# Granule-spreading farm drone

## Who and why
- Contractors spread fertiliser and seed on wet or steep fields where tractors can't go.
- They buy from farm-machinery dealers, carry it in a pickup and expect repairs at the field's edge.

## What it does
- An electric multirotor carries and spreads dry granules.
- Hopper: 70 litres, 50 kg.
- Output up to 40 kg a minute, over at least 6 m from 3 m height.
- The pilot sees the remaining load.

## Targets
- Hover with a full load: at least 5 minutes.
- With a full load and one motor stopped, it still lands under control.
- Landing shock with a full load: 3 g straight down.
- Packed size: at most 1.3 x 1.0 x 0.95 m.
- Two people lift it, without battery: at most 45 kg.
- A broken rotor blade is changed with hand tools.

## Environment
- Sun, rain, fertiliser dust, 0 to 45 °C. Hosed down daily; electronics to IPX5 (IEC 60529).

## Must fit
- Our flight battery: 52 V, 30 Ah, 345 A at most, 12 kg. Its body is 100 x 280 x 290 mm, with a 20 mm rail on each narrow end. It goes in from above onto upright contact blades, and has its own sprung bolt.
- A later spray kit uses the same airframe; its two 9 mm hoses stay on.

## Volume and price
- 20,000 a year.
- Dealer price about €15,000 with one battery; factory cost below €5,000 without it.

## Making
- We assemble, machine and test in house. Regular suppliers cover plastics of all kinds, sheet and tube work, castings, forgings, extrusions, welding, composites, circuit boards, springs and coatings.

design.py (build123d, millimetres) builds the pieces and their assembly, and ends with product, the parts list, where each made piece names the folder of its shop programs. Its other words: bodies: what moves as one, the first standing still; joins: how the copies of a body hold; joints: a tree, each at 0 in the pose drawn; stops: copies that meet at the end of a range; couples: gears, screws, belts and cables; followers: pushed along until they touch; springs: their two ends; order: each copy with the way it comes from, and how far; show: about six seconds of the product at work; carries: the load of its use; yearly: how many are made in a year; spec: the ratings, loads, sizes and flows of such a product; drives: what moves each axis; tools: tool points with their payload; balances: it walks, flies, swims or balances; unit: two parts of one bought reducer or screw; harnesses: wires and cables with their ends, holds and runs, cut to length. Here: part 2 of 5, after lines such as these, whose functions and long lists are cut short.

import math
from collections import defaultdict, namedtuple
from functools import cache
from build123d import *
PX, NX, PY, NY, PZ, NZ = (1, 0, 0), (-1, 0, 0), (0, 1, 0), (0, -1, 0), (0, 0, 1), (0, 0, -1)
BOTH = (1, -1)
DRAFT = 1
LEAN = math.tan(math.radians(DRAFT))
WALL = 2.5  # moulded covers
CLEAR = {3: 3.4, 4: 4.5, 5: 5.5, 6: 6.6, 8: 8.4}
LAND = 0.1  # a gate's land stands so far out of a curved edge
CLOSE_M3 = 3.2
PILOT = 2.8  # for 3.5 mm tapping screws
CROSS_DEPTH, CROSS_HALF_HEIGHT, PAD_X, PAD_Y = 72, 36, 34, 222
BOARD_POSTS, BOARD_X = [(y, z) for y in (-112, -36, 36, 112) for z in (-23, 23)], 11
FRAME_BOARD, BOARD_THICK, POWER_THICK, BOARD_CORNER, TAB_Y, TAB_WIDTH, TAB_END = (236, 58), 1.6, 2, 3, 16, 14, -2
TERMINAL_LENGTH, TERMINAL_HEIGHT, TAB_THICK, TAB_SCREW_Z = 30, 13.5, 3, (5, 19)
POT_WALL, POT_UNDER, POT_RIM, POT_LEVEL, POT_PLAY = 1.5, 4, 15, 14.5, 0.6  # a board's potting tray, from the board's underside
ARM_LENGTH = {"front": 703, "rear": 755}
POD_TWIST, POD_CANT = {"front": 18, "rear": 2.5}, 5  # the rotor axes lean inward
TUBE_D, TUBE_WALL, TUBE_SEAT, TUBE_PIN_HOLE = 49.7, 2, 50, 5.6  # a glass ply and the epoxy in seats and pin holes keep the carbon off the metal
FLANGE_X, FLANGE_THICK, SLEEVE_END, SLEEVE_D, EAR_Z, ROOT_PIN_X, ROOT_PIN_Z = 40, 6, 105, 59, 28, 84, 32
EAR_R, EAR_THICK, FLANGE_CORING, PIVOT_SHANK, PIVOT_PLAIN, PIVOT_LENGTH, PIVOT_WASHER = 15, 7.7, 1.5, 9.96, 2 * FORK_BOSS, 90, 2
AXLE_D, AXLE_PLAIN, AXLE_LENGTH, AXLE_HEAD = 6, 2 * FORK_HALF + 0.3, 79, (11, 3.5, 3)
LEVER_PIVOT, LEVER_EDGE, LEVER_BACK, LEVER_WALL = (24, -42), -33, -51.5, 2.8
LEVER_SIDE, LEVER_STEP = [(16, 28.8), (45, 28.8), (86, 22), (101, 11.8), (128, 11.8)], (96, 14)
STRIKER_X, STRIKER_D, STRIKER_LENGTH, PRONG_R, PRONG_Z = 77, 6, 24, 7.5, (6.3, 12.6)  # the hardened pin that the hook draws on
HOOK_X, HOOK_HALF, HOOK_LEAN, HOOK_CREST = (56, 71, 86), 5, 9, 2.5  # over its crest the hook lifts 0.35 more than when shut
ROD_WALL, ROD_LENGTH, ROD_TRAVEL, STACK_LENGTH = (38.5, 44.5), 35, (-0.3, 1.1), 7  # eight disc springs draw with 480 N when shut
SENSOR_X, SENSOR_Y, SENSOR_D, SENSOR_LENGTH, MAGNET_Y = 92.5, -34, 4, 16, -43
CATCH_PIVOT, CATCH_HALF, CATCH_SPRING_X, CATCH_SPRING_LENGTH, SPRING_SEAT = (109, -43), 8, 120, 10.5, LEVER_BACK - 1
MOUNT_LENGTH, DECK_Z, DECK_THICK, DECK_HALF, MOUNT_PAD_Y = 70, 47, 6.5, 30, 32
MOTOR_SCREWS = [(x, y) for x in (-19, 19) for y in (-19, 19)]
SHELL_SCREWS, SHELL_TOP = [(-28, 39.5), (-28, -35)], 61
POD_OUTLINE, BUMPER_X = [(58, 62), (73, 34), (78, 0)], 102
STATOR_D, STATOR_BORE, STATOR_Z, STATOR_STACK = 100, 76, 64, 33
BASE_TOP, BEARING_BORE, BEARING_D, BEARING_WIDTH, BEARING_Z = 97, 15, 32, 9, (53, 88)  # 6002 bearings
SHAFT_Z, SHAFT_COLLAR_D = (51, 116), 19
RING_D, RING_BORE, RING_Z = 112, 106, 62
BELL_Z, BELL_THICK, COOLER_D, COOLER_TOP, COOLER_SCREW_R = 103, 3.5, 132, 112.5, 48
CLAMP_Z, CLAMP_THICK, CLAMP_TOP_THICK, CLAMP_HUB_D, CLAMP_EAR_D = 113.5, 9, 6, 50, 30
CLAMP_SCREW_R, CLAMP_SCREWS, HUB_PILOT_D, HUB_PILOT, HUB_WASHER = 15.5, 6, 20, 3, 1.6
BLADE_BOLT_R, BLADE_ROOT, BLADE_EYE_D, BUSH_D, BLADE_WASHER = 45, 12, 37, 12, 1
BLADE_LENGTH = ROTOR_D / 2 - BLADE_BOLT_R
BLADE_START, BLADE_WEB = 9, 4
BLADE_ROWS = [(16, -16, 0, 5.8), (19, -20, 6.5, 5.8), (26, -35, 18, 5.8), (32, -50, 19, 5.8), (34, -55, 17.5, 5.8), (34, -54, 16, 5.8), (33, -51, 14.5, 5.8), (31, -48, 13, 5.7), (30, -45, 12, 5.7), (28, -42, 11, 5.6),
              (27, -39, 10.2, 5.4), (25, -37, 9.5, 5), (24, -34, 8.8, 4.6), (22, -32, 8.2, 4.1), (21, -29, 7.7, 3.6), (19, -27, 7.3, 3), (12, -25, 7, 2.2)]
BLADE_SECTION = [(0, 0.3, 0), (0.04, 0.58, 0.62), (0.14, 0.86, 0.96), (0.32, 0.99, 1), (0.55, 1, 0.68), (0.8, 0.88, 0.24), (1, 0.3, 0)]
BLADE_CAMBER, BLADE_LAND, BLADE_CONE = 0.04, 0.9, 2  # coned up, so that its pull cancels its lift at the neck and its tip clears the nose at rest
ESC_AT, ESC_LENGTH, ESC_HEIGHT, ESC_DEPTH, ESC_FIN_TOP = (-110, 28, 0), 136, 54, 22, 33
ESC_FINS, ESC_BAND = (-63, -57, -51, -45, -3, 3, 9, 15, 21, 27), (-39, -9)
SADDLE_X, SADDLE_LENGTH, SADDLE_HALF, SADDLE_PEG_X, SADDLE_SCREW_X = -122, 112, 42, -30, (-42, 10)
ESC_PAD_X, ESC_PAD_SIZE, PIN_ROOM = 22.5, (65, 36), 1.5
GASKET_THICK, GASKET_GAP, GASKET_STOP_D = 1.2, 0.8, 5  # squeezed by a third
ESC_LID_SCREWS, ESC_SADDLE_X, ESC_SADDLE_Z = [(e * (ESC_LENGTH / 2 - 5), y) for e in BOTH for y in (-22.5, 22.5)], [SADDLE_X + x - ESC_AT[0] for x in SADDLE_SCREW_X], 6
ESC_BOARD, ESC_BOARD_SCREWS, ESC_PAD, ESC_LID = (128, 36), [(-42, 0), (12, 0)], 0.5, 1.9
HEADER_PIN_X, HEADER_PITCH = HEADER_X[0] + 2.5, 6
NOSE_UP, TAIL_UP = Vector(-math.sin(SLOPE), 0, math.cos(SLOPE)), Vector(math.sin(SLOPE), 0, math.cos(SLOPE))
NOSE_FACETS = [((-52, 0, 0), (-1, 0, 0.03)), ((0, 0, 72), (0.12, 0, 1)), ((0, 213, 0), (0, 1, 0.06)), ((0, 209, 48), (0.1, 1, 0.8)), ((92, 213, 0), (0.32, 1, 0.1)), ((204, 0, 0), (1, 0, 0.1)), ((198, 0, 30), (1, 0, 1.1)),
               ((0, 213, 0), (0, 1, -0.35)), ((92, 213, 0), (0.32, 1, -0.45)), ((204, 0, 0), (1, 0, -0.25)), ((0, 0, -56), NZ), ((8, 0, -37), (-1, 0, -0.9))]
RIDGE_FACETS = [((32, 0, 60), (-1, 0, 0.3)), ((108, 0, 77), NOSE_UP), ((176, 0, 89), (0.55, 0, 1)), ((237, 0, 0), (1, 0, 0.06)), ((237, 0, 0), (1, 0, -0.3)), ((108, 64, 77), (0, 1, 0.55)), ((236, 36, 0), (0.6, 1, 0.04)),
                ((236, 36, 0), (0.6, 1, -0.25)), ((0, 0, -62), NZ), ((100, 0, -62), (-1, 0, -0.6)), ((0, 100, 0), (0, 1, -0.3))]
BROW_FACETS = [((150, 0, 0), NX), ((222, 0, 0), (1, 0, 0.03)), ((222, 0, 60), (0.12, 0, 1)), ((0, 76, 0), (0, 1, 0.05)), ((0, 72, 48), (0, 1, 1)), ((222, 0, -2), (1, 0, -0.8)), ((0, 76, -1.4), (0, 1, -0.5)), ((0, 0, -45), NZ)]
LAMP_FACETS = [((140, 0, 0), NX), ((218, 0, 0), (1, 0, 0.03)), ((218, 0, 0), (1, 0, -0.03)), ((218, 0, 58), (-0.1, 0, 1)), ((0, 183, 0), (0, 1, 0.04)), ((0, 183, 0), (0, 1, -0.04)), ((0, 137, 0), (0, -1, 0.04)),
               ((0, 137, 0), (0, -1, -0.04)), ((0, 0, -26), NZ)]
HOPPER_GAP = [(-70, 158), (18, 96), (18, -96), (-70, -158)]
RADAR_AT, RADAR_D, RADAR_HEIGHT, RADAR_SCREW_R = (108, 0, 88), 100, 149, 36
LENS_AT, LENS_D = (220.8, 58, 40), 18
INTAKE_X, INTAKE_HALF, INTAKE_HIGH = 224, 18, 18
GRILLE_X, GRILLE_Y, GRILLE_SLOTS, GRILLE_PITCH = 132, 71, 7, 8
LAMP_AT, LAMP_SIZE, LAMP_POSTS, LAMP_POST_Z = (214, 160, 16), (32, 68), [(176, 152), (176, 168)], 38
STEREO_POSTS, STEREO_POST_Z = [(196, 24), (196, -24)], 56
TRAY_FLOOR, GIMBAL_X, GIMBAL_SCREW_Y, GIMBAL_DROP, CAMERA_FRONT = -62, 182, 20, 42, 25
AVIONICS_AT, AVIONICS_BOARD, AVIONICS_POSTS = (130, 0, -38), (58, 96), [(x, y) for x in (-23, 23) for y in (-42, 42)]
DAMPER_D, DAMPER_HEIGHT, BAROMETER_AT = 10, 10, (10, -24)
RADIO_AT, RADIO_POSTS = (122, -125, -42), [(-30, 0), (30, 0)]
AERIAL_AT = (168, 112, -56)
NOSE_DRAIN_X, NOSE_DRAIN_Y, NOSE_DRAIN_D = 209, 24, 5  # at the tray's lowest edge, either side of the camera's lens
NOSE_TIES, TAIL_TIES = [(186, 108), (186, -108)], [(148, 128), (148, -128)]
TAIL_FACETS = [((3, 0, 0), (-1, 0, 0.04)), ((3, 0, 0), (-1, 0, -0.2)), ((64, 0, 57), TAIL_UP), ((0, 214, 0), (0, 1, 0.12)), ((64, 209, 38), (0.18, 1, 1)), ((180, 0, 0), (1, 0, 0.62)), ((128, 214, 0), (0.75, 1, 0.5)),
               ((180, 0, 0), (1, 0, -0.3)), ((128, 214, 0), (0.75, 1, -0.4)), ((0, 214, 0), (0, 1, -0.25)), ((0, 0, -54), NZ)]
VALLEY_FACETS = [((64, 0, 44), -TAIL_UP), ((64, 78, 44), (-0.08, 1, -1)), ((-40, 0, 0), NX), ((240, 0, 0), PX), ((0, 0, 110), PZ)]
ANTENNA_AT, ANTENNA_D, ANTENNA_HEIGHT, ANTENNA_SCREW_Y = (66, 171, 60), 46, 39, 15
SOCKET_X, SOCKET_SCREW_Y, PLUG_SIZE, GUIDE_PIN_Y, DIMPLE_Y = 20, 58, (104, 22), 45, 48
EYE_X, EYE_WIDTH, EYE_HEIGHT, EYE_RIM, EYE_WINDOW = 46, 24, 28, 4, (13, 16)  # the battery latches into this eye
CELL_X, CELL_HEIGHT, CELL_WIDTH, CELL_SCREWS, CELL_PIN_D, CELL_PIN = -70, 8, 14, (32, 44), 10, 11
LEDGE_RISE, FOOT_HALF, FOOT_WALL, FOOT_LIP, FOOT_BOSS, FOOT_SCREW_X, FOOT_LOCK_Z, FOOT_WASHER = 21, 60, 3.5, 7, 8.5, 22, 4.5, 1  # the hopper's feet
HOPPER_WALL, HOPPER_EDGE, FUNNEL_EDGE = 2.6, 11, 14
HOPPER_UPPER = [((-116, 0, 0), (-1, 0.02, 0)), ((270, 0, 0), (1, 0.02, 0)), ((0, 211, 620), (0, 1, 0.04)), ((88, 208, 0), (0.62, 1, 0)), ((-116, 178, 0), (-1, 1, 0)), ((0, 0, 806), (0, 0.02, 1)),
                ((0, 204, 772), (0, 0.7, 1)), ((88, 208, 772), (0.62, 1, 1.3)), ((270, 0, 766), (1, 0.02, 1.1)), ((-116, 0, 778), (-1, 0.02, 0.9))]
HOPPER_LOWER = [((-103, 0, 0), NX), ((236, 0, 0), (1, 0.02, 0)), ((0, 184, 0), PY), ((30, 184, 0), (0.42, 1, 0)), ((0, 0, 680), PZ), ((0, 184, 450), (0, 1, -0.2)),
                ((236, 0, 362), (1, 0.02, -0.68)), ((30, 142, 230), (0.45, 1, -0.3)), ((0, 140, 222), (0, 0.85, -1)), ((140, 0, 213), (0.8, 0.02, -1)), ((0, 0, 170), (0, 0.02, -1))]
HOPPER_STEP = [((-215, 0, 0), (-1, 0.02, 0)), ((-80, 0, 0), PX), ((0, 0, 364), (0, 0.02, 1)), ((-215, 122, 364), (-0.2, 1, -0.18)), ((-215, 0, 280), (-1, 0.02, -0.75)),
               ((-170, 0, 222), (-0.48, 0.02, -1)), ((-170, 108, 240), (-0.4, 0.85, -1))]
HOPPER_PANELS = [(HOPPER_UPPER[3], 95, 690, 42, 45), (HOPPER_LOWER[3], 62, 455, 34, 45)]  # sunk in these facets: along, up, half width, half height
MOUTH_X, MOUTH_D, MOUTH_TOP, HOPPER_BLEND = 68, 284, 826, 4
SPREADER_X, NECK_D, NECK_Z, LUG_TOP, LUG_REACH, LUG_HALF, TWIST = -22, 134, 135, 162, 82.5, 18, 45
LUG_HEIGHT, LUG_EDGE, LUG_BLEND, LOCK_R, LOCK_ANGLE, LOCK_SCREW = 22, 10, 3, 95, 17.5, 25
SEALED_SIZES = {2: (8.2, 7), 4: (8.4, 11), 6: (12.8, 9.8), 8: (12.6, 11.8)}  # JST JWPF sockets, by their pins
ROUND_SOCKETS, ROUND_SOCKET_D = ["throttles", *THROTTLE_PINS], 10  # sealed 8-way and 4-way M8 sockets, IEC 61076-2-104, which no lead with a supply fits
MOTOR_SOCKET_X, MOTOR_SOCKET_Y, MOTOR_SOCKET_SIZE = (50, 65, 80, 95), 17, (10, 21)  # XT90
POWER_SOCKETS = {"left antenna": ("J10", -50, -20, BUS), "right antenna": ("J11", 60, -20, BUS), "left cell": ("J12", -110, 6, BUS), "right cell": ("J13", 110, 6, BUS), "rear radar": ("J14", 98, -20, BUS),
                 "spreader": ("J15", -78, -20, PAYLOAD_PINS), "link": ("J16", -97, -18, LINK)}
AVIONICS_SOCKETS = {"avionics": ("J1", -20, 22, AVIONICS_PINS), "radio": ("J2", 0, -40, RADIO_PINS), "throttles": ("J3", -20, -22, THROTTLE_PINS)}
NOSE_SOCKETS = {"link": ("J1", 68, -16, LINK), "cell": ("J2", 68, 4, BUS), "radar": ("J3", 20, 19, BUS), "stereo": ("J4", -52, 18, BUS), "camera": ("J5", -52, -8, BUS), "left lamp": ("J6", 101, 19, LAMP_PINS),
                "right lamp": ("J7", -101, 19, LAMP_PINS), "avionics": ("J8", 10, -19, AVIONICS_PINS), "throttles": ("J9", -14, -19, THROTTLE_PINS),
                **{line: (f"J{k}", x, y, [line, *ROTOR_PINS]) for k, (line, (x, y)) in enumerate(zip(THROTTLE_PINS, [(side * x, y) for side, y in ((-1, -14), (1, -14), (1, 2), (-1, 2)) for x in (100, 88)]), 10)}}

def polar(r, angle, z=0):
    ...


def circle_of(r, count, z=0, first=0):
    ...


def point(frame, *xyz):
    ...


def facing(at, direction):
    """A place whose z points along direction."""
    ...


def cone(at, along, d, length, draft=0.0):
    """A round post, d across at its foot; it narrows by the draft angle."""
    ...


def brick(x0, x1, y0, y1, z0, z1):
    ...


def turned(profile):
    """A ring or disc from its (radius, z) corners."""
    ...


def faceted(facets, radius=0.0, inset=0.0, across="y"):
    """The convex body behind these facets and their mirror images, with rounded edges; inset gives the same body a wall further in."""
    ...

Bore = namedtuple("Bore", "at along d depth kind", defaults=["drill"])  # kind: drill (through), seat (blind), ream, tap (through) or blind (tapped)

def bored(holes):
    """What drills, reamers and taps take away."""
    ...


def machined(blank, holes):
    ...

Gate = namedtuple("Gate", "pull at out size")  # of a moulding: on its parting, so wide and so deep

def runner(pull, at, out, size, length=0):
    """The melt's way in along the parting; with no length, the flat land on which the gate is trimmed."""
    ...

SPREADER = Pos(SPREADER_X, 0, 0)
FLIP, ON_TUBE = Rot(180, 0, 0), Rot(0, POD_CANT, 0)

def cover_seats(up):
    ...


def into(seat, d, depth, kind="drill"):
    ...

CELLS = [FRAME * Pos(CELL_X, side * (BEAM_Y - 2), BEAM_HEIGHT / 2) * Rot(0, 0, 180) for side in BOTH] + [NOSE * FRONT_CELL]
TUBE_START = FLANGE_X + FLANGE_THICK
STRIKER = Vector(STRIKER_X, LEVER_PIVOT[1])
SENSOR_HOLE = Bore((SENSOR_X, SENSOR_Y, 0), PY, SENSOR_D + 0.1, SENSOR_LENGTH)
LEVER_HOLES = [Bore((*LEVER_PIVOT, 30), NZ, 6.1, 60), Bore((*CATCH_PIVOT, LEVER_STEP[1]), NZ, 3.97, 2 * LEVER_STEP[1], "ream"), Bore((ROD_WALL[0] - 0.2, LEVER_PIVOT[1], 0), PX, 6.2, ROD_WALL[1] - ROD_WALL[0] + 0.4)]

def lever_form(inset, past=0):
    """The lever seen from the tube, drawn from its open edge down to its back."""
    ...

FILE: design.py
@cache
def lever_casting():
    with BuildPart() as lever:
        add(lever_form(0))
        with BuildSketch(Plane.XZ.offset(-LEVER_EDGE)):  # cheeks for the catch's pin
            with Locations(((LEVER_STEP[0] + LEVER_SIDE[-1][0] - 4) / 2, 0)):
                RectangleRounded(LEVER_SIDE[-1][0] - 4 - LEVER_STEP[0], 2 * LEVER_STEP[1], 2)
        extrude(amount=LEVER_EDGE - LEVER_BACK - 1.5, taper=DRAFT)
        add(lever_form(LEVER_WALL, 2), mode=Mode.SUBTRACT)
        with BuildSketch(Plane.XZ.offset(0.5 - LEVER_BACK)):  # cross wall for the rod
            with Locations((sum(ROD_WALL) / 2, 0)):
                Rectangle(ROD_WALL[1] - ROD_WALL[0] + 7.5 * LEAN, 54)
        extrude(amount=-17, taper=DRAFT)
        add(cone((SENSOR_X, MAGNET_Y, 0), NY, 8.6, MAGNET_Y - LEVER_BACK + 0.5, -1.5))
        add([cone((CATCH_SPRING_X, SPRING_SEAT, 0), PY, 5.2, 2, -10), cone((SENSOR_X, MAGNET_Y - 3, 0), PY, 6.1, 3, -2)], mode=Mode.SUBTRACT)
    return lever.part


def make_latch_lever():
    return machined(lever_casting(), LEVER_HOLES)


HOOK_HOLES = [Bore((HOOK_X[0], LEVER_PIVOT[1], 0), PX, 6, HOOK_X[1] - HOOK_X[0], "tap")]


def hook_blank():
    """Its ramp rides over the striker pin as the lever closes; behind the crest the springs hold the lever shut."""
    (tail, throat, nose), (x, y, _), r = HOOK_X, STRIKER, STRIKER_D / 2
    flank = lambda along: tuple(STRIKER + polar(r, HOOK_LEAN) + polar(along, 90 + HOOK_LEAN))[:2]
    back, floor, tip = LEVER_BACK + 0.5, flank(-4.5)[1], LEVER_EDGE - 1.2
    with BuildPart() as hook:
        with BuildSketch() as outline:
            Polygon((tail, back), (nose, back), (nose, y), (nose - 3, tip), (x + r, tip), flank(HOOK_CREST), flank(-4.5), (throat, floor), (throat, y + HOOK_HALF), (tail, y + HOOK_HALF), align=None)
            fillet(outline.vertices().filter_by(lambda v: v.Y < floor + 0.1), 2)
            fillet(outline.vertices().filter_by(lambda v: v.Y > y + 1), 1)
        extrude(amount=HOOK_HALF, both=True)
    return hook.part


def make_latch_hook():
    return machined(hook_blank(), HOOK_HOLES)


def make_safety_catch():
    back = LEVER_BACK - CATCH_PIVOT[1]
    seat = SPRING_SEAT + CATCH_SPRING_LENGTH - CATCH_PIVOT[1]
    with BuildPart() as catch:
        with BuildSketch():
            Circle(5)
            Polygon((1.3, 2), (5, 2), (5, 15), (3.5, 17.3), (0, 17.3), (-2.5, 14.6), (-2.5, 13.7), (1.3, 13.7), align=None)  # hook with its lead-in
            Polygon((2, seat), (24, seat), (50, seat - 7), (51, seat - 4), (25, seat + 4), (2, seat + 4), align=None)  # finger tab
            Polygon((-4.5, -1), (-8, back), (-4.5, back), (-1, -3), align=None)  # heel
        extrude(amount=CATCH_HALF, both=True, taper=0.6)
        add(cone((CATCH_SPRING_X - CATCH_PIVOT[0], seat + 0.5, 0), NY, 3.2, 2))
        Hole(2.1)
    return catch.part


def make_catch_spring():
    with BuildPart() as spring:
        add(turned([(1.9, 0), (2.4, 0), (2.4, CATCH_SPRING_LENGTH), (1.9, CATCH_SPRING_LENGTH)]))
    return spring.part


def make_pivot_bolt():
    flats, high, _ = HEXAGONS[10]
    with BuildPart() as bolt:
        with BuildSketch():
            RegularPolygon(flats / 2, 6, major_radius=False)
        extrude(amount=high)
        add([cone((0, 0, 0), NZ, PIVOT_SHANK, PIVOT_PLAIN), cone((0, 0, -PIVOT_PLAIN), NZ, 10, PIVOT_LENGTH - PIVOT_PLAIN)])
    return bolt.part


def make_lever_axle():
    """Its nut seats on the shoulder, so that the fork can't pinch the lever."""
    wide, high, key = AXLE_HEAD
    with BuildPart() as axle:
        add([cone((0, 0, 0), PZ, wide, high), cone((0, 0, 0), NZ, AXLE_D, AXLE_PLAIN), cone((0, 0, 0), NZ, 5, AXLE_LENGTH)])
        chamfer(axle.edges().group_by(Axis.Z)[-1], 0.5)
        with BuildSketch(Plane.XY.offset(high)):
            RegularPolygon(key / 2, 6, major_radius=False)
        extrude(amount=1 - high, mode=Mode.SUBTRACT)
    return axle.part


def in_arm(end, side):
    """The tube's outer end, upper rotor up."""
    return Pos(ARM_LENGTH[end], 0, 0) * Rot(side * POD_TWIST[end] + 180 * (side < 0), 0, 0)


def make_arm_tube(end, side):
    with BuildPart() as tube:
        with BuildSketch(Plane.YZ.offset(TUBE_START)):
            Circle(TUBE_D / 2)
            Circle(TUBE_D / 2 - TUBE_WALL, mode=Mode.SUBTRACT)
        extrude(amount=ARM_LENGTH[end] + MOUNT_LENGTH / 2 - TUBE_START)
        add([cone((ROOT_PIN_X, 0, -30), PZ, TUBE_PIN_HOLE, 60), in_arm(end, side) * cone((0, -30, 0), PY, TUBE_PIN_HOLE, 60), in_arm(end, side) * cone((SADDLE_X + SADDLE_PEG_X, 0, -30), PZ, 5.1, 60),
             *bored([SENSOR_HOLE])], mode=Mode.SUBTRACT)
    return tube.part


# ---------------------------------------------------------------- pod, motors and rotors

MOUNT_HOLES = [into(ON_TUBE * facing((MOUNT_LENGTH / 2, 0, 0), PX), TUBE_SEAT, MOUNT_LENGTH),
               *[hole for side in BOTH for hole in (*[Bore((x, y, side * DECK_Z), (0, 0, -side), 5, DECK_THICK + 0.5, "tap") for x, y in MOTOR_SCREWS], Bore((0, side * MOUNT_PAD_Y, 0), (0, -side, 0), 5, 7.5, "tap"),
                                                    *[Bore((x, side * DECK_HALF, z), (0, -side, 0), 4, 11, "blind") for x, z in SHELL_SCREWS])]]
DECK_LENGTH = 54


@cache
def mount_casting(stock=0.6):
    with BuildPart() as mount:
        for up in BOTH:
            with BuildSketch(Plane.XZ):  # motor deck
                with Locations((0, up * (DECK_Z + (1.2 - DECK_THICK) / 2))):
                    Rectangle(DECK_LENGTH, DECK_THICK + 1.2)
            extrude(amount=DECK_HALF - 2, both=True, taper=DRAFT)
        with BuildSketch(Plane.XZ):  # cross ribs
            with GridLocations(20, 0, 2, 1):
                Rectangle(4, 2 * DECK_Z - 4)
        extrude(amount=24, both=True, taper=DRAFT)
        add(brick(1 - DECK_LENGTH / 2, DECK_LENGTH / 2 - 1, -1.5, 1.5, 2 - DECK_Z, DECK_Z - 2))
        add(ON_TUBE * cone((-MOUNT_LENGTH / 2, 0, 0), PX, TUBE_SEAT + 6, MOUNT_LENGTH))
        for side in BOTH:
            add([cone((0, side * MOUNT_PAD_Y, 0), (0, -side, 0), 11, 7, -5), *[cone((x, side * DECK_HALF, z), (0, -side, 0), 8, DECK_HALF, -DRAFT) for x, z in SHELL_SCREWS]])
        add([ON_TUBE * cone((0, 0, 0), (e, 0, 0), TUBE_SEAT - 1.8, MOUNT_LENGTH / 2, -DRAFT) for e in BOTH], mode=Mode.SUBTRACT)
        add(ON_TUBE * cone((-MOUNT_LENGTH / 2, 0, 0), PX, TUBE_SEAT + 1.4, 2, 45), mode=Mode.SUBTRACT)  # lead-in
        if not stock:
            add(brick(-60, 60, -60, 60, -DECK_Z, DECK_Z), mode=Mode.INTERSECT)
    return mount.part


def make_motor_mount():
    return machined(mount_casting(stock=0), MOUNT_HOLES)


BASE_HEIGHT, BASE_FLOOR, BASE_D, BASE_WAIST = BASE_TOP - DECK_Z, 4, 80, 28
BASE_SHOULDER, BASE_SEATS = STATOR_Z - DECK_Z, (BEARING_Z[0] + BEARING_WIDTH - DECK_Z, BEARING_Z[1] - DECK_Z)
BEARING_SEAT = BEARING_D - 0.02  # N7 housing fit
BASE_DRAIN_D, BASE_DRAIN_R, BASE_DRAIN_TURN = 4, 31, 15  # one from each pocket between the ribs, clear of the mount's deck
BASE_GATE = Gate("+Z", (BASE_D / 2 + LAND, 0, 0), "+X", (10, 2.8))


def motor_base(stock):
    """With stock, the casting: its stator seat and bearing seats are drafted and still to be turned."""
    lean = LEAN * bool(stock)
    (low, high), seat, outer = BASE_SEATS, BEARING_SEAT / 2 - stock, STATOR_BORE / 2 + stock
    with BuildPart() as base:
        with BuildSketch(Plane.XZ):
            Polygon((seat, 0), (BASE_D / 2, 0), (BASE_D / 2 - 0.3, BASE_SHOULDER), (outer + STATOR_STACK * lean, BASE_SHOULDER), (outer, BASE_HEIGHT), (35.6, BASE_HEIGHT), (34.6, BASE_FLOOR + 1), (33.6, BASE_FLOOR),
                    (20.8, BASE_FLOOR), (19.8, BASE_FLOOR + 1), (18.8, BASE_HEIGHT), (seat, BASE_HEIGHT), (seat - BEARING_WIDTH * lean, high), (BASE_WAIST / 2 + 0.5, high), (BASE_WAIST / 2, low), (seat - low * lean, low), align=None)
        revolve(axis=Axis.Z)
        with BuildSketch(Plane.XY.offset(BASE_FLOOR - 1)):  # ribs
            with PolarLocations(27.3, 4):
                Rectangle(19, 3.4)
        extrude(amount=28, taper=1.2)
        add(runner(*BASE_GATE))
        add([cone((x, y, 0), PZ, CLEAR[5], BASE_FLOOR, -2) for x, y in MOTOR_SCREWS], mode=Mode.SUBTRACT)
        with BuildSketch():  # drains
            with PolarLocations(BASE_DRAIN_R, 4, BASE_DRAIN_TURN):
                Circle(BASE_DRAIN_D / 2)
        extrude(amount=BASE_FLOOR, taper=-2, mode=Mode.SUBTRACT)
    return base.part


def make_motor_base():
    return motor_base(0)


SHAFT_LENGTH, SHAFT_COLLAR = SHAFT_Z[1] - SHAFT_Z[0], BEARING_Z[0] - SHAFT_Z[0]
SHAFT_D = BEARING_BORE + 0.01  # m5
SHAFT_HOLES = [Bore((0, 0, SHAFT_LENGTH), NZ, 6, 14, "blind")]


def make_motor_shaft():
    """The centre screw clamps bell, inner rings and spacer against its collar."""
    with BuildPart() as shaft:
        add([cone((0, 0, 0), PZ, SHAFT_D, SHAFT_LENGTH), cone((0, 0, 0), PZ, SHAFT_COLLAR_D, SHAFT_COLLAR)])
        chamfer(shaft.edges().group_by(Axis.Z)[-1], 0.5)
        add(bored(SHAFT_HOLES), mode=Mode.SUBTRACT)
    return shaft.part


BELL_TOP, BELL_HUB, BELL_BORE, BELL_SPIGOT = CLAMP_Z - BELL_Z, BASE_TOP - BELL_Z, BEARING_BORE - 0.03, 4.5
BELL_SPIGOT_D, BELL_PILOT_D, BELL_WINDOW_R, BELL_SPOKE = RING_BORE - 0.04, HUB_PILOT_D - 0.02, (21.5, 43), 16
BELL_HOLES = [*[Bore(p, NZ, 4, BELL_TOP, "tap") for p in circle_of(CLAMP_SCREW_R, CLAMP_SCREWS, BELL_TOP)], *[Bore(p, NZ, 3, BELL_THICK, "tap") for p in circle_of(COOLER_SCREW_R, 4, BELL_THICK, 45)]]


@cache
def bell_casting(stock):
    """With stock, the casting: bore, hub faces, pilot, spigot and rim are drafted and still to be turned."""
    lean, bore, spigot, pilot, rim = stock / 2, BELL_BORE / 2 - stock, BELL_SPIGOT_D / 2 + stock, BELL_PILOT_D / 2 + stock, COOLER_D / 2 + stock
    low, seat, top = BELL_HUB - stock, BELL_TOP + stock, BELL_TOP + HUB_PILOT + stock
    with BuildPart() as bell:
        with BuildSketch(Plane.XZ):
            Polygon((bore - 2 * lean, low), (10, low), (10.8, 0), (50.8, 0), (51.1, -BELL_SPIGOT), (spigot, -BELL_SPIGOT), (spigot + lean, -stock), (rim, -stock), (rim - lean, 1.6), (COOLER_D / 2 - 0.5, 1.6),
                    (RING_D / 2, BELL_THICK), (20.5, BELL_THICK), (20, seat), (pilot + lean, seat), (pilot, top), (bore, top), align=None)
        revolve(axis=Axis.Z)
        add([cone(p + Vector(0, 0, BELL_THICK), PZ, 5.6, BELL_TOP, -2) for p in circle_of(CLAMP_SCREW_R, CLAMP_SCREWS, 0, 30)], mode=Mode.SUBTRACT)  # cored between the screws
        add([cone(p + Vector(0, 0, BELL_THICK), PZ, 2.7, BELL_TOP, -1.5) for p in circle_of(CLAMP_SCREW_R, CLAMP_SCREWS)], mode=Mode.SUBTRACT)  # leads for the drill
        with BuildSketch() as windows:  # for cooling air, and for the driver on the motor's four screws
            Circle(BELL_WINDOW_R[1])
            Circle(BELL_WINDOW_R[0], mode=Mode.SUBTRACT)
            for turn in (0, 90):
                Rectangle(RING_D, BELL_SPOKE, rotation=turn, mode=Mode.SUBTRACT)
            fillet(windows.vertices(), 4)
        extrude(amount=BELL_THICK, taper=-3, mode=Mode.SUBTRACT)
    return bell.part


def make_motor_bell():
    return machined(bell_casting(0), BELL_HOLES)


COOLER_DEPTH, COOLER_WALL, COOLER_SINK = COOLER_TOP - BELL_Z - BELL_THICK, 2, 1.5
COOLER_GATE = Gate("+Z", (COOLER_D / 2 + LAND, 0, -COOLER_WALL), "+X", (4, 1.1))


def make_cooling_cover():
    """A radial fan on the bell: it draws air up through the windings."""
    with BuildPart() as cover:
        with BuildSketch(Plane.XZ):
            Polygon((22, -COOLER_WALL), (COOLER_D / 2, -COOLER_WALL), (COOLER_D / 2 - 0.2, -0.8), (COOLER_D / 2 - 3, 0), (22.2, 0), align=None)
        revolve(axis=Axis.Z)
        with BuildSketch(Plane.XY.offset(-COOLER_WALL)):
            with PolarLocations(55, 24, 7.5):
                Rectangle(20, 1.4)
        extrude(amount=COOLER_WALL - COOLER_DEPTH, taper=DRAFT)
        add(runner(*COOLER_GATE))
        add([cone(p, NZ, 9, COOLER_DEPTH, DRAFT) for p in circle_of(COOLER_SCREW_R, 4, 0, 45)])
        add([cone(p, NZ, 6.4, COOLER_SINK, 3) for p in circle_of(COOLER_SCREW_R, 4, 0, 45)], mode=Mode.SUBTRACT)
        with PolarLocations(COOLER_SCREW_R, 4, 45):
            Hole(CLEAR[3] / 2)
    return cover.part


def lozenge():
    with BuildSketch() as outline:
        Circle(CLAMP_HUB_D / 2)
        SlotCenterToCenter(2 * BLADE_BOLT_R, CLAMP_EAR_D)
        fillet(outline.vertices().filter_by(lambda v: abs(v.X) < CLAMP_HUB_D / 2 and abs(v.Y) > 1), 14)
    return outline.sketch


SPRING_GAP = 1.1  # the disc spring is 1.6 high when free, and presses with 540 N here
CLAMP_FLOOR, CLAMP_GAP = 4, BLADE_ROOT + 2 * BLADE_WASHER + SPRING_GAP
CLAMP_SKIM, CLAMP_SEAT_HALF, CLAMP_EAR_X = 0.4, 25, 26  # the seat and both ears are milled parallel
CLAMP_HOLES = [Bore((0, 0, CLAMP_FLOOR), NZ, HUB_PILOT_D, CLAMP_FLOOR, "ream"), *[Bore((e * BLADE_BOLT_R, 0, CLAMP_THICK), NZ, 8, CLAMP_THICK + CLAMP_SKIM, "tap") for e in BOTH]]
CLAMP_GATE = Gate("+Z", (0, CLAMP_HUB_D / 2 + LAND, 0), "+Y", (5, 2))
CLAMP_BASE_GATE = Gate("+Z", (BLADE_BOLT_R + CLAMP_EAR_D / 2 + LAND, 0, -CLAMP_SKIM), "+X", (4, 2.6))


@cache
def clamp_base_casting():
    parting = Plane.XY.offset(-CLAMP_SKIM)
    with BuildPart() as clamp:
        extrude(parting * lozenge(), CLAMP_THICK + 2 * CLAMP_SKIM, taper=2)
        add(runner(*CLAMP_BASE_GATE))
        add(cone((0, 0, CLAMP_FLOOR), PZ, 41, CLAMP_THICK, -3), mode=Mode.SUBTRACT)
        with BuildSketch(parting):  # cored from below round each bolt
            with GridLocations(2 * BLADE_BOLT_R - 11, 0, 2, 1):
                SlotCenterToCenter(11, 23)
        extrude(amount=4.5, taper=5, mode=Mode.SUBTRACT)
        add([cone(p, PZ, 15, 5, -5) for p in circle_of(BLADE_BOLT_R, 2, -CLAMP_SKIM)])
        for r, count, d in ((BLADE_BOLT_R, 2, 5.8), (CLAMP_SCREW_R, CLAMP_SCREWS, CLEAR[4]), (0, 1, HUB_PILOT_D - 1.4)):
            add([cone(p, PZ, d, CLAMP_THICK + 1, -2) for p in circle_of(r, count, -CLAMP_SKIM)], mode=Mode.SUBTRACT)
    return clamp.part


def make_clamp_base():
    skims = [brick(-CLAMP_SEAT_HALF, CLAMP_SEAT_HALF, -30, 30, -1, 0), *[brick(e * CLAMP_EAR_X, e * 70, -30, 30, CLAMP_THICK, CLAMP_THICK + 1) for e in BOTH]]
    return machined(clamp_base_casting().cut(*skims), CLAMP_HOLES)


def make_clamp_top():
    skirt = CLAMP_GAP - 2 * CLAMP_SKIM
    with BuildPart() as clamp:
        extrude(lozenge(), CLAMP_TOP_THICK, taper=3)
        fillet(clamp.edges().group_by(Axis.Z)[-1], 1.5)
        add(runner(*CLAMP_GATE))
        with BuildSketch(Plane.XZ):  # boss above, skirt below
            Polygon((0, -skirt), (24, -skirt), (24.4, 0), (17, 1), (16.5, CLAMP_TOP_THICK + 3.5), (15, CLAMP_TOP_THICK + 5), (0, CLAMP_TOP_THICK + 5), align=None)
        revolve(axis=Axis.Z)
        add(turned([(0, -skirt), (21.5, -skirt), (21, 1), (14, 1.5), (13, CLAMP_TOP_THICK + 2), (0, CLAMP_TOP_THICK + 2)]), mode=Mode.SUBTRACT)
        add([Pos(p) * turned([(7.6, 0), (12.5, 0), (10.5, 4), (8, 4)]) for p in circle_of(BLADE_BOLT_R, 2, CLAMP_TOP_THICK)])  # collars round the bolts' heads
        add([cone(p, PZ, CLEAR[8], CLAMP_TOP_THICK, -2) for p in circle_of(BLADE_BOLT_R, 2)], mode=Mode.SUBTRACT)
    return clamp.part


BLADE_GATE = Gate("+Z", (-BLADE_EYE_D / 2 - LAND, 0, 0), "-X", (4.4, 2.8))


def blade_line(row, hand, face):
    """Points from the leading to the trailing edge: on the back (face 1), the camber line (0) or the underside (-1)."""
    lead, trail, angle, thick = BLADE_ROWS[row]
    step, wing = (BLADE_LENGTH - BLADE_START) / (len(BLADE_ROWS) - 1), min(row / 2, 1)
    camber, rise, points = BLADE_CAMBER * (lead - trail) * wing, row * step * math.tan(math.radians(BLADE_CONE)), []
    for share, neck, aerofoil in BLADE_SECTION:
        y, full = lead + (trail - lead) * share, neck + (aerofoil - neck) * wing
        z = rise + y * math.tan(math.radians(angle)) + camber * (4 * share * (1 - share) - 0.7)
        points.append(Vector(BLADE_START + row * step, hand * y, z + face * (BLADE_LAND + (thick - BLADE_LAND) * full) / 2))
    return points


def blade_curve(points):
    return Edge.make_spline(points, parameters=[0, 0.06, 0.16, 0.33, 0.56, 0.8, 1])


@cache
def blade(hand):
    sections = []
    for row in range(len(BLADE_ROWS)):
        back, under = blade_line(row, hand, 1), blade_line(row, hand, -1)
        sections.append(Wire([blade_curve(back), Edge.make_line(back[-1], under[-1]), blade_curve(under), Edge.make_line(under[0], back[0])]))
    with BuildPart() as pockets:  # cored under the washers
        add(turned([(8.6, BLADE_WEB / 2), (13.4, BLADE_WEB / 2), (13.5, BLADE_ROOT / 2), (8.5, BLADE_ROOT / 2)]))
        with BuildSketch():
            with PolarLocations(11, 4, 90, 240):
                Rectangle(8, 2.4)
        extrude(amount=BLADE_ROOT / 2, taper=DRAFT, mode=Mode.SUBTRACT)
    with BuildPart() as wing:
        add(Solid.make_loft(sections))
        eye = [(BLADE_EYE_D / 2 - 0.2, 2.3), (15.1, 2.8), (14.7, 3.4), (14.6, BLADE_ROOT / 2), (0, BLADE_ROOT / 2)]  # it steps down to the neck, with a small bevel at the foot
        add(Rot(0, 0, 90) * turned([*[(r, -z) for r, z in eye[::-1]], (BLADE_EYE_D / 2, 0), *eye]))
        add([pockets.part, FLIP * pockets.part], mode=Mode.SUBTRACT)
        Hole(BUSH_D / 2 + 0.1)
        add(runner(*BLADE_GATE))
    return wing.part


def make_blade_ccw():
    return blade(1)


def make_blade_cw():
    return blade(-1)


def make_ring(bore, d, thick):
    with BuildPart() as ring:
        with BuildSketch():
            Circle(d / 2)
            Circle(bore / 2, mode=Mode.SUBTRACT)
        extrude(amount=thick)
    return ring.part


def well(seat, inset, d=9.5):
    """The pit in a cover down which a screw goes; seat lies under its floor."""
    return seat * cone((0, 0, WALL - inset), PZ, d + 2 * inset, 90, -2)


@cache
def pod_form(inset):
    (r0, z0), (r1, z1), (r2, _) = [(r - 1.08 * inset, z) for r, z in POD_OUTLINE]
    with BuildPart() as form:
        with BuildSketch(Plane.YZ):
            with BuildLine():
                Spline((-r0, z0), (-r1, z1), (-r2, 0), (-r1, -z1), (-r0, -z0))
                Polyline((-r0, -z0), (0, -z0), (0, z0), (-r0, z0))
            make_face()
        revolve(axis=Axis.Z)
        add(faceted([((BUMPER_X, 0, 0), (1, 0.02, 0)), ((BUMPER_X, 22, 0), (0.75, 1, 0)), ((BUMPER_X - 2, 0, 24), (0.75, 0.06, 1)), ((BUMPER_X - 2, 22, 24), (0.9, 0.9, 1)),
                     ((42, 0, 0), NX), ((0, 0, 56), PZ), ((0, 60, 0), (0, 1, 0.2))], 7, inset, "yz"))  # bumper
        add(ON_TUBE * faceted([((-72, 0, 0), (-1, 0.03, 0)), ((0, 57, 0), PY), ((0, 0, 36), (0, 0.03, 1)), ((-30, 0, 0), PX)], 6, inset, "yz"))  # neck toward the controllers
        add([well(facing((x, DECK_HALF, z), PY), inset, 8.6) for x, z in SHELL_SCREWS], mode=Mode.SUBTRACT)
    return form.part


def pod_mouth():
    """The opening round the tube and both controllers."""
    return ON_TUBE * faceted([((0, 51, 0), PY), ((0, 0, 30.6), (0, 0.01, 1)), ((-62, 0, 0), PX)], across="z")


@cache
def make_pod_shell_left():
    with BuildPart() as shell:
        add(pod_form(0))
        add(pod_form(WALL), mode=Mode.SUBTRACT)
        add(faceted([((0, 0, 0), NY), ((0, 0, SHELL_TOP), (0, 0.01, 1))], across="z"), mode=Mode.INTERSECT)
        add(pod_mouth(), mode=Mode.SUBTRACT)
        add([cone((x, DECK_HALF, z), PY, CLEAR[4], WALL) for x, z in SHELL_SCREWS], mode=Mode.SUBTRACT)
    return shell.part


def make_pod_shell_right():
    with BuildPart() as shell:
        add(make_pod_shell_left().mirror(Plane.XZ))
    return shell.part


ESC_FLOOR = ESC_DEPTH - WALL
ESC_HOLES = [*[Bore((x, y, -GASKET_GAP), PZ, 3, 7, "blind") for x, y in ESC_LID_SCREWS], *[Bore((x, y, ESC_FLOOR - ESC_PAD), PZ, 3, 7.5, "blind") for x, y in ESC_BOARD_SCREWS],
             *[Bore((x, side * ESC_HEIGHT / 2, ESC_SADDLE_Z), (0, -side, 0), 3, 4.8, "blind") for x in ESC_SADDLE_X for side in BOTH], Bore((-ESC_LENGTH / 2, 0, 12), PX, 8, 4)]


def esc_form(inset):
    box = [((ESC_LENGTH / 2, 0, 0), (1, 0, LEAN)), ((0, ESC_HEIGHT / 2, 0), (0, 1, LEAN)), ((0, 0, ESC_DEPTH), PZ), ((0, 0, -12), NZ)]
    band = [((ESC_BAND[1], 0, 20), (1, 0, 0.05)), ((ESC_BAND[0], 0, 20), (-1, 0, 0.05)), ((0, 26.4, 0), (0, 1, LEAN)), ((0, 26, 22), (0, 1, 0.8)), ((0, 0, ESC_FIN_TOP), PZ), ((0, 0, 4), NZ)]
    return faceted(box, 3, inset, "xy").fuse(faceted(band, 3.5, inset))


def pin_room(wall):
    """A blister that keeps the case off the socket's solder tails."""
    return Pos(HEADER_PIN_X + 1, 0, ESC_FLOOR) * faceted([((4.2 + wall, 0, 0), (1, 0, 0.1)), ((0, ESC_BOARD[1] / 2 + wall, 0), (0, 1, 0.1)), ((0, 0, PIN_ROOM + wall), PZ), ((0, 0, -1), NZ)], across="xy")


@cache
def esc_casting():
    with BuildPart() as case:
        add(esc_form(0))
        add([Pos(x, 0, 0) * faceted([((1.3, 0, ESC_DEPTH), (1, 0, 0.04)), ((0, 26.4, 0), (0, 1, LEAN)), ((0, 26, 22), (0, 1, 0.8)), ((0, 0, ESC_FIN_TOP), PZ), ((0, 0, 17), NZ)], across="xy") for x in ESC_FINS])
        add([cone((x, y, ESC_FLOOR), PZ, 7.4, 11.5, 2) for x, y in ESC_BOARD_SCREWS])
        add(pin_room(WALL - 0.5))
        add([esc_form(WALL), pin_room(0)], mode=Mode.SUBTRACT)
        add([cone((x, y, 0), PZ, 6.6, ESC_FLOOR + 0.5, -DRAFT) for x, y in (*ESC_LID_SCREWS, *[(x, side * 22.5) for x in ESC_SADDLE_X for side in BOTH])])
        add(cone((*ESC_BOARD_SCREWS[0], ESC_FLOOR), NZ, 7, ESC_PAD, 5))  # as high as the thermal pad
        split(bisect_by=Plane.XY)
        add([cone((x, y, 0), NZ, GASKET_STOP_D, GASKET_GAP, 2) for x, y in ESC_LID_SCREWS])
        add(esc_mouth(ESC_LENGTH / 2 - 4, ESC_LENGTH / 2 + 1, ESC_FLOOR), mode=Mode.SUBTRACT)
    return case.part


def esc_mouth(x0, x1, top, play=0):
    """The notch that the socket fills."""
    return faceted([((x0, 0, 0), NX), ((x1, 0, 0), PX), ((0, ESC_BOARD[1] / 2 + 0.6 - play, 0), (0, 1, LEAN)), ((0, 0, top), PZ), ((0, 0, 0), NZ)])


def make_controller_case():
    return machined(esc_casting(), ESC_HOLES)

def make_plate(size, thick, holes, d=CLOSE_M3):
    with BuildPart() as plate:
        with BuildSketch():
            RectangleRounded(*size, BOARD_CORNER)
            with Locations(*holes):
                Circle(d / 2, mode=Mode.SUBTRACT)
        extrude(amount=thick)
    return plate.part


def make_controller_gasket():
    return make_plate((ESC_LENGTH, ESC_HEIGHT), GASKET_THICK, ESC_LID_SCREWS, GASKET_STOP_D)


def make_controller_lid():
    return make_plate((ESC_LENGTH, ESC_HEIGHT), ESC_LID, ESC_LID_SCREWS)


def make_controller_board():
    return make_plate(ESC_BOARD, BOARD_THICK, [*ESC_BOARD_SCREWS, *[(HEADER_PIN_X, k * HEADER_PITCH) for k in range(-2, 3)]])


def make_power_board():
    return make_plate(FRAME_BOARD, POWER_THICK, BOARD_POSTS)


def make_breakout_board():
    return make_plate(FRAME_BOARD, BOARD_THICK, BOARD_POSTS)


def make_avionics_board():
    return make_plate(AVIONICS_BOARD, BOARD_THICK, AVIONICS_POSTS)


def pot_form(size, wall, top):
    """A potting tray's inside (wall 0) or its outside, round a board of this size."""
    floor = POT_WALL - POT_UNDER - wall
    with BuildPart() as form:
        with BuildSketch(Plane.XY.offset(floor)):
            RectangleRounded(*[s + 2 * (POT_PLAY + wall) for s in size], BOARD_CORNER + wall)
        extrude(amount=top - floor, taper=-DRAFT)
    return form.part


def potting_tray(size, holes):
    with BuildPart() as tray:
        add(pot_form(size, POT_WALL, POT_RIM))
        add(pot_form(size, 0, POT_RIM), mode=Mode.SUBTRACT)
        add([cone((x, y, 0), NZ, 6.6, POT_UNDER - 1, -2) for x, y in holes])
        with Locations(*holes):
            Hole(CLEAR[3] / 2)
    return tray.part


def make_board_tray():
    return potting_tray(FRAME_BOARD, BOARD_POSTS)


def make_avionics_tray():
    return potting_tray(AVIONICS_BOARD, AVIONICS_POSTS)


def potting(size, thick, wells, sockets, more=()):
    """The resin that seals a board in its tray; the sealed sockets stand out of it, and the screws lie in wells."""
    with BuildPart() as resin:
        add(pot_form(size, 0, POT_LEVEL))
        split(bisect_by=Plane.XY.offset(thick))
        with BuildSketch():
            RectangleRounded(size[0] - 1.6, size[1] - 1.6, BOARD_CORNER)
        extrude(amount=POT_LEVEL - 2, mode=Mode.SUBTRACT)
        with BuildSketch():
            for x, y, (wide, high) in (*[(x, y, SEALED_SIZES[len(pins)]) for name, (_, x, y, pins) in sockets.items() if name not in ROUND_SOCKETS], *more):
                with Locations((x, y)):
                    Rectangle(wide + 0.4, high + 0.4)
            if places := [sockets[name][1:3] for name in ROUND_SOCKETS if name in sockets]:
                with Locations(*places):
                    Circle(ROUND_SOCKET_D / 2 + 0.2)
            with Locations(*wells):
                Circle(3.8)
        extrude(amount=POT_LEVEL, mode=Mode.SUBTRACT)
    return resin.part


def make_power_potting():
    heavy = [(x, MOTOR_SOCKET_Y, MOTOR_SOCKET_SIZE) for x in MOTOR_SOCKET_X] + [(TAB_Y, TAB_END + TERMINAL_LENGTH / 2, (TAB_WIDTH, TERMINAL_LENGTH))]
    return potting(FRAME_BOARD, POWER_THICK, BOARD_POSTS, POWER_SOCKETS, [(side * x, y, size) for x, y, size in heavy for side in BOTH])


def make_breakout_potting():
    return potting(FRAME_BOARD, BOARD_THICK, BOARD_POSTS, NOSE_SOCKETS)


def make_avionics_potting():
    return potting(AVIONICS_BOARD, BOARD_THICK, [*AVIONICS_POSTS, BAROMETER_AT], AVIONICS_SOCKETS)


LIGHT_SIZE = (18, 48)
LIGHT_GATE = Gate("+Z", (0, LIGHT_SIZE[1] / 2 + LAND, 0), "+Y", (3, 1.2))


def make_arm_light_lens():
    with BuildPart() as lens:
        with BuildSketch():
            RectangleRounded(*LIGHT_SIZE, 4)
        extrude(amount=9, taper=4)
        fillet(lens.edges().group_by(Axis.Z)[-1], 2.5)
        with BuildSketch():
            RectangleRounded(*[size - 4 for size in LIGHT_SIZE], 2)
        extrude(amount=7, taper=4, mode=Mode.SUBTRACT)
        add(runner(*LIGHT_GATE))
    return lens.part


SADDLE_GATE = Gate("+Z", (SADDLE_LENGTH / 2 + LAND, 0, ESC_HEIGHT / 2), "+X", (4, 1.2))


def make_controller_saddle():
    """Two of these, screwed to both controllers, clamp them on the tube."""
    under = ESC_HEIGHT / 2
    with BuildPart() as saddle:
        with BuildSketch(Plane.XY.offset(under)):
            RectangleRounded(SADDLE_LENGTH, 2 * SADDLE_HALF, 5)
        extrude(amount=WALL, taper=15)
        add(runner(*SADDLE_GATE))
        with BuildSketch(Plane.XY.offset(under)):  # ribs that sit on the tube
            with Locations((-53, 0), (-16, 0), (8, 0)):
                Rectangle(2, 42)
        extrude(amount=-12, taper=DRAFT)
        add(cone((-SADDLE_LENGTH, 0, 0), PX, TUBE_D, 2 * SADDLE_LENGTH), mode=Mode.SUBTRACT)
        add(cone((SADDLE_PEG_X, 0, under), NZ, 5, 4, DRAFT))  # keyed in the tube
        with BuildSketch(Plane.XY.offset(under)):
            with Locations((30, 0)):
                with GridLocations(11, 36, 3, 2):  # vents
                    SlotOverall(17, 6, rotation=90)
            with Locations(*[(x, side * (ESC_AT[1] + ESC_SADDLE_Z)) for x in SADDLE_SCREW_X for side in BOTH]):
                Circle(CLEAR[3] / 2)
        extrude(amount=WALL, mode=Mode.SUBTRACT)
    return saddle.part


# ---------------------------------------------------------------- nose and tail

RADAR_SEAT = Plane(RADAR_AT, x_dir=PY, z_dir=NOSE_UP).location
ANTENNA_SEATS = [Plane((ANTENNA_AT[0], side * ANTENNA_AT[1], ANTENNA_AT[2]), x_dir=PY, z_dir=TAIL_UP).location for side in BOTH]
VALLEY = Plane(VALLEY_FACETS[0][0], x_dir=Vector(PY).cross(TAIL_UP), z_dir=TAIL_UP).location
LENS_SEATS = [facing((LENS_AT[0], side * LENS_AT[1], LENS_AT[2]), BROW_FACETS[1][1]) for side in BOTH]
NOSE_HOLES = [into(RADAR_SEAT, 22, 3), *[into(RADAR_SEAT * Pos(p), CLEAR[4], 3) for p in circle_of(RADAR_SCREW_R, 4, 0, 45)], *[into(seat, LENS_D, 3) for seat in LENS_SEATS]]
TAIL_HOLES = [into(seat * Pos(x, 0, 0), d, 3) for seat in ANTENNA_SEATS for x, d in ((0, 14), (ANTENNA_SCREW_Y, CLEAR[3]), (-ANTENNA_SCREW_Y, CLEAR[3]))]


def well_seats(up, ties):
    return cover_seats(up) + [facing((x, y, 0), NZ) for x, y in ties if up < 0]


def with_wells(form, inset, up, ties):
    return form.cut(*[well(seat, inset) for seat in well_seats(up, ties)])


@cache
def nose_skin(inset):
    with BuildPart() as skin:
        add(faceted(NOSE_FACETS, 9, inset))
        add(faceted(RIDGE_FACETS, 7, inset))
        add(faceted(BROW_FACETS, 6, inset))
        lamp = faceted(LAMP_FACETS, 5, inset, "")
        add([lamp, lamp.mirror(Plane.XZ)])
        add(RADAR_SEAT * cone((0, 0, -inset), NZ, RADAR_D + 4 - 1.4 * inset, 20, -22))
    return skin.part


@cache
def tail_skin(inset):
    with BuildPart() as skin:
        add(faceted(TAIL_FACETS, 10, inset))
        add(faceted(VALLEY_FACETS, 6, -inset), mode=Mode.SUBTRACT)
        add([seat * cone((0, 0, -inset), NZ, 58 - 1.6 * inset, 24, -13) for seat in ANTENNA_SEATS])
    return skin.part


def cover_gate(skin, up):
    beside = INTAKE_HALF + 7 if skin is nose_skin else 0
    return Gate("+Z" if up > 0 else "-Z", (skin(0).bounding_box().max.X + LAND, beside, 0), "+X", (10, 2))


def half_cover(skin, up, ties, posts=()):
    """The upper (1) or lower half of a cover, with its screw wells and posts, notched for the cross frame."""
    posts = [*posts, *[(x, y, 0) for x, y in ties if up > 0]]
    with BuildPart() as cover:
        add(with_wells(skin(0), 0, up, ties))
        add(with_wells(skin(WALL), WALL, up, ties), mode=Mode.SUBTRACT)
        add(brick(-300, 300, -300, 300, 0, -up * 200), mode=Mode.SUBTRACT)
        add([seat * cone((0, 0, 0), PZ, CLEAR[4], WALL) for seat in well_seats(up, ties)], mode=Mode.SUBTRACT)
        for at in posts:
            add(skin(WALL / 2) & cone(at, (0, 0, up), 7 if Vector(at).Z else 6.6, 70, -0.5))
            add(cone(at, (0, 0, up), PILOT, 10), mode=Mode.SUBTRACT)
        add(frame_notch(up), mode=Mode.SUBTRACT)
        add(runner(*cover_gate(skin, up)))
    return cover.part


def frame_notch(up):
    return faceted([((CROSS_DEPTH + 1, 0, 0), (1, 0, up * LEAN)), ((0, 0, up * CROSS_HALF_HEIGHT), (-LEAN, 0, up))])


@cache
def nose_cover_moulding():
    posts = [(x, side * y, LAMP_POST_Z) for x, y in LAMP_POSTS for side in BOTH] + [(x, y, STEREO_POST_Z) for x, y in STEREO_POSTS]
    with BuildPart() as cover:
        add(half_cover(nose_skin, 1, NOSE_TIES, posts))
        with BuildSketch():
            Polygon(*HOPPER_GAP[::-1], align=None)
            with Locations((GRILLE_X, 0)):
                with GridLocations(GRILLE_PITCH, 2 * GRILLE_Y, GRILLE_SLOTS, 2):  # vents in the ridge's flanks
                    Rectangle(4, 6)
        extrude(amount=120, mode=Mode.SUBTRACT)
        add([*lamp_windows(), air_intake()], mode=Mode.SUBTRACT)
    return cover.part


def air_intake(inset=0, lean=0):
    return faceted([((INTAKE_X, 0, 0), NX), ((INTAKE_X + 20, 0, 0), PX), ((INTAKE_X, INTAKE_HALF, 0), (lean, 1, 0.03)), ((INTAKE_X, 0, INTAKE_HIGH), (lean, 0, 1))], 0, inset, "yz")


def make_intake_duct():
    """The recess in the nose. It is shut at its back, so that neither rain nor ram pressure gets in."""
    with BuildPart() as duct:
        add(air_intake(0, 0.01) & faceted(RIDGE_FACETS, 7))
        add(air_intake(WALL, -0.05), mode=Mode.SUBTRACT)
    return duct.part


def lamp_windows():
    (x, y, z), (wide, high) = LAMP_AT, LAMP_SIZE
    window = faceted([((-6, 0, 0), NX), ((9, 0, 0), PX), ((0, wide / 2 + 0.9, 0), (0, 1, 0.012)), ((0, wide / 2 + 0.9, 0), (0, 1, -0.03)), ((0, 0, z + high / 2 + 0.3), PZ), ((0, 0, z - high / 2 - 0.3), NZ)])
    return [Pos(x, side * y, 0) * window for side in BOTH]


def make_nose_cover():
    return machined(nose_cover_moulding(), NOSE_HOLES)


DAMPER_SEATS = [Vector(AVIONICS_AT) + Vector(x, y, -POT_UNDER - DAMPER_HEIGHT) for x, y in AVIONICS_POSTS]


def make_nose_tray():
    with BuildPart() as tray:
        add(half_cover(nose_skin, -1, NOSE_TIES, [Vector(RADIO_AT) + Vector(p) for p in RADIO_POSTS]))
        add([cone(p, NZ, 8, p.Z - TRAY_FLOOR - 1, -DRAFT) for p in DAMPER_SEATS])
        add([cone(p, NZ, 4, p.Z - TRAY_FLOOR - WALL) for p in DAMPER_SEATS], mode=Mode.SUBTRACT)
        with BuildSketch():
            with GridLocations(0, 420, 1, 2):  # room for the legs
                Rectangle(2 * CROSS_DEPTH + 8, 100)
            with Locations((GIMBAL_X, 0)):
                Circle(7)
                with GridLocations(0, 2 * GIMBAL_SCREW_Y, 1, 2):
                    Circle(CLEAR[3] / 2)
            with Locations(*[(AERIAL_AT[0], side * AERIAL_AT[1]) for side in BOTH]):
                Circle(CLEAR[6] / 2)
            with Locations(*[(NOSE_DRAIN_X, side * NOSE_DRAIN_Y) for side in BOTH]):
                Circle(NOSE_DRAIN_D / 2)
        extrude(amount=-90, mode=Mode.SUBTRACT)
        add([*lamp_windows(), air_intake()], mode=Mode.SUBTRACT)
    return tray.part


@cache
def tail_cover_moulding():
    with BuildPart() as cover:
        add(half_cover(tail_skin, 1, TAIL_TIES))
        with BuildSketch(Plane.XY.offset(CROSS_HALF_HEIGHT)):  # it closes round the battery's plug and eye
            with Locations((SOCKET_X + 2.4, 0)):
                SlotOverall(PLUG_SIZE[0] + 1, PLUG_SIZE[1] + 1.5, rotation=90)
            with Locations((EYE_X - 0.8, 0)):
                SlotOverall(EYE_WIDTH + 9, 8, rotation=90)
        extrude(amount=30, taper=-DRAFT, mode=Mode.SUBTRACT)
        add([cone(point(VALLEY, -20, side * DIMPLE_Y, 0.5), -TAIL_UP, 7, 1.3, 40) for side in BOTH], mode=Mode.SUBTRACT)
    return cover.part


def make_tail_cover():
    return machined(tail_cover_moulding(), TAIL_HOLES)


def make_tail_tray():
    with BuildPart() as tray:
        add(half_cover(tail_skin, -1, TAIL_TIES))
        with BuildSketch():
            with GridLocations(0, 388, 1, 2):  # room for the legs
                Rectangle(2 * CROSS_DEPTH + 4, 100)
        extrude(amount=-90, mode=Mode.SUBTRACT)
    return tray.part


# ---------------------------------------------------------------- hopper and spreader

MOUTH_BEAD, PANEL_DEPTH = 1, 3
FEET = {"Left hopper foot": CELLS[0], "Right hopper foot": CELLS[1], "Front hopper foot": CELLS[2]}
FOOT_INWARD = dict(zip(FEET, (11.5, -11.5, 21)))  # how far each reaches toward the funnel, along its cell's y
LEDGE_ENDS = [point(cell, 0, 0, LEDGE_RISE) for cell in CELLS[1:]]
LEDGE = Plane(LEDGE_ENDS[1], x_dir=PY, z_dir=(LEDGE_ENDS[1] - LEDGE_ENDS[0]).cross(Vector(PY)))


def foot_seats(piece):
    """The two screws that go up through a foot and the ledge."""
    spots = [LEDGE.to_local_coords(point(FEET[piece], e * FOOT_SCREW_X, 0.55 * FOOT_INWARD[piece], LEDGE_RISE)) for e in BOTH]
    return [LEDGE.location * Pos(p.X, p.Y, -FOOT_WALL) * FLIP for p in spots]


def foot_locks(piece):
    """The screw that holds a side foot down on its pin."""
    out = -math.copysign(1, FOOT_INWARD[piece])
    return [] if "Front" in piece else [FEET[piece] * facing((0, out * (FOOT_BOSS + 0.09), CELL_HEIGHT + FOOT_LOCK_Z), (0, out, 0))]


HOPPER_HOLES = [into(seat * Pos(0, 0, -FOOT_WALL), CLEAR[4], HOPPER_WALL + 0.5) for piece in FEET for seat in foot_seats(piece)]


def hopper_upper(inset):
    return faceted([*HOPPER_UPPER, (LEDGE.origin, -LEDGE.z_dir)], HOPPER_EDGE, inset)


def hopper_panels(inset):
    panels = []
    for (at, normal), along, z, wide, high in HOPPER_PANELS:
        wall = Plane((at[0], at[1], z), x_dir=(normal[1], -normal[0], 0), z_dir=normal).location * Pos(along, 0, -PANEL_DEPTH)
        panels.append(wall * faceted([((wide, 0, 0), (1, 0, -1.5)), ((0, high, 0), (0, 1, -1.5)), ((0, 0, 0), NZ), ((0, 0, 12), PZ)], 4, -inset, "xy"))
    return panels + [panel.mirror(Plane.XZ) for panel in panels]


@cache
def hopper_form(inset):
    """The blown body, with the domes above the mouth and below the neck that are trimmed off."""
    mouth = MOUTH_D / 2 - inset
    filler = turned([(0, -30), (mouth, -30), (mouth, -9.6 - 0.4 * inset), (mouth + MOUTH_BEAD, -7 + 0.6 * inset), (mouth + MOUTH_BEAD, -5), (mouth, -1), (mouth, 20 + inset), (0, 20 + inset)])
    neck = cone((0, 0, NECK_Z - 15 - inset), PZ, NECK_D - 2 * inset, 70)
    lugs = faceted([((LUG_REACH, 0, 0), PX), ((0, LUG_HALF, 0), PY), ((0, 0, LUG_TOP), PZ), ((0, 0, LUG_TOP - LUG_HEIGHT), NZ)], LUG_EDGE, inset, "xy")  # the spreader's bayonet
    with BuildPart() as form:
        add(faceted(HOPPER_LOWER, FUNNEL_EDGE, inset))
        for body, blend in ((hopper_upper(inset), HOPPER_BLEND), (faceted(HOPPER_STEP, FUNNEL_EDGE, inset), HOPPER_BLEND + 0.5),
                            (Pos(MOUTH_X, 0, MOUTH_TOP) * Rot(0, 0, 90) * filler, HOPPER_BLEND), (SPREADER * Rot(0, 0, 90) * neck, HOPPER_BLEND + 0.5), (SPREADER * lugs, LUG_BLEND)):
            add(body)
            fillet(form.edges(Select.NEW), blend + inset)
        add(hopper_panels(inset), mode=Mode.SUBTRACT)
    return form.part


def make_hopper():
    with BuildPart() as hopper:
        add(hopper_form(0))
        add(hopper_form(HOPPER_WALL), mode=Mode.SUBTRACT)
        add(brick(-400, 400, -400, 400, NECK_Z, MOUTH_TOP), mode=Mode.INTERSECT)
        add(bored(HOPPER_HOLES), mode=Mode.SUBTRACT)
    return hopper.part


FOOT_GATE = Gate("+Z", (0, 0, 0), "-X", (5, -2.2))


def foot_gate(piece):
    """At a foot's end, on the cradle's floor."""
    floor = Plane(FEET[piece].inverse() * LEDGE.location)
    return Plane(floor.intersect(Axis((-FOOT_HALF - 4 * LAND, FOOT_INWARD[piece] / 2, 0), PZ)), x_dir=Vector(PY).cross(floor.z_dir), z_dir=floor.z_dir).location


def foot_runner(piece, length=0):
    return foot_gate(piece) * runner(*FOOT_GATE, length)


def hopper_foot_moulding(piece):
    """A cradle for the ledge, from the funnel's wall to the upper wall; its socket stands over the load cell's pin."""
    own, inward = FEET[piece].inverse(), FOOT_INWARD[piece]
    with BuildPart() as foot:
        add(own * hopper_upper(-FOOT_WALL))
        add(faceted([((FOOT_HALF, 0, 0), (1, 0, -0.01)), ((0, inward, LEDGE_RISE), (0, inward, -abs(inward) * LEAN))], across="x"), mode=Mode.INTERSECT)
        top = ((0, 0, 2 * LEDGE_RISE), PZ)
        add(faceted([((FOOT_BOSS, 0, CELL_HEIGHT), (1, 0, -0.01)), ((0, FOOT_BOSS, CELL_HEIGHT), (0, 1, -0.01)), ((0, 0, CELL_HEIGHT), NZ), top], across="xy"))
        add(faceted([((0, 1.3, CELL_HEIGHT), (0, 1, -LEAN)), ((FOOT_HALF - 2, 0, 0), (1, 0, -LEAN)), ((0, 0, CELL_HEIGHT), (0.12, 0, -1)), top], across="xy"))  # keel
        split(bisect_by=Plane(own * LEDGE.offset(FOOT_LIP).location), keep=Keep.BOTTOM)
        add(foot_runner(piece))
        add([own * hopper_upper(0), cone((0, 0, CELL_HEIGHT), PZ, CELL_PIN_D + 0.6, LEDGE_RISE, -0.5)], mode=Mode.SUBTRACT)
    return foot.part


def foot_holes(piece):
    own = FEET[piece].inverse()
    return [into(own * seat, CLEAR[4], FOOT_WALL) for seat in foot_seats(piece)] + [into(own * seat, 5, FOOT_WALL + 1) for seat in foot_locks(piece)]


def hopper_foot(piece):
    return machined(hopper_foot_moulding(piece), foot_holes(piece))


def make_left_hopper_foot():
    return hopper_foot("Left hopper foot")


def make_right_hopper_foot():
    return hopper_foot("Right hopper foot")


def make_front_hopper_foot():
    return hopper_foot("Front hopper foot")


LID_R, LID_SKIRT, LID_WALL = MOUTH_D / 2 + MOUTH_BEAD + 0.2, 13, 2.8
LID_GATE = Gate("+Z", (LID_R + LID_WALL + LAND, 0, -LID_SKIRT), "+X", (8, 2))
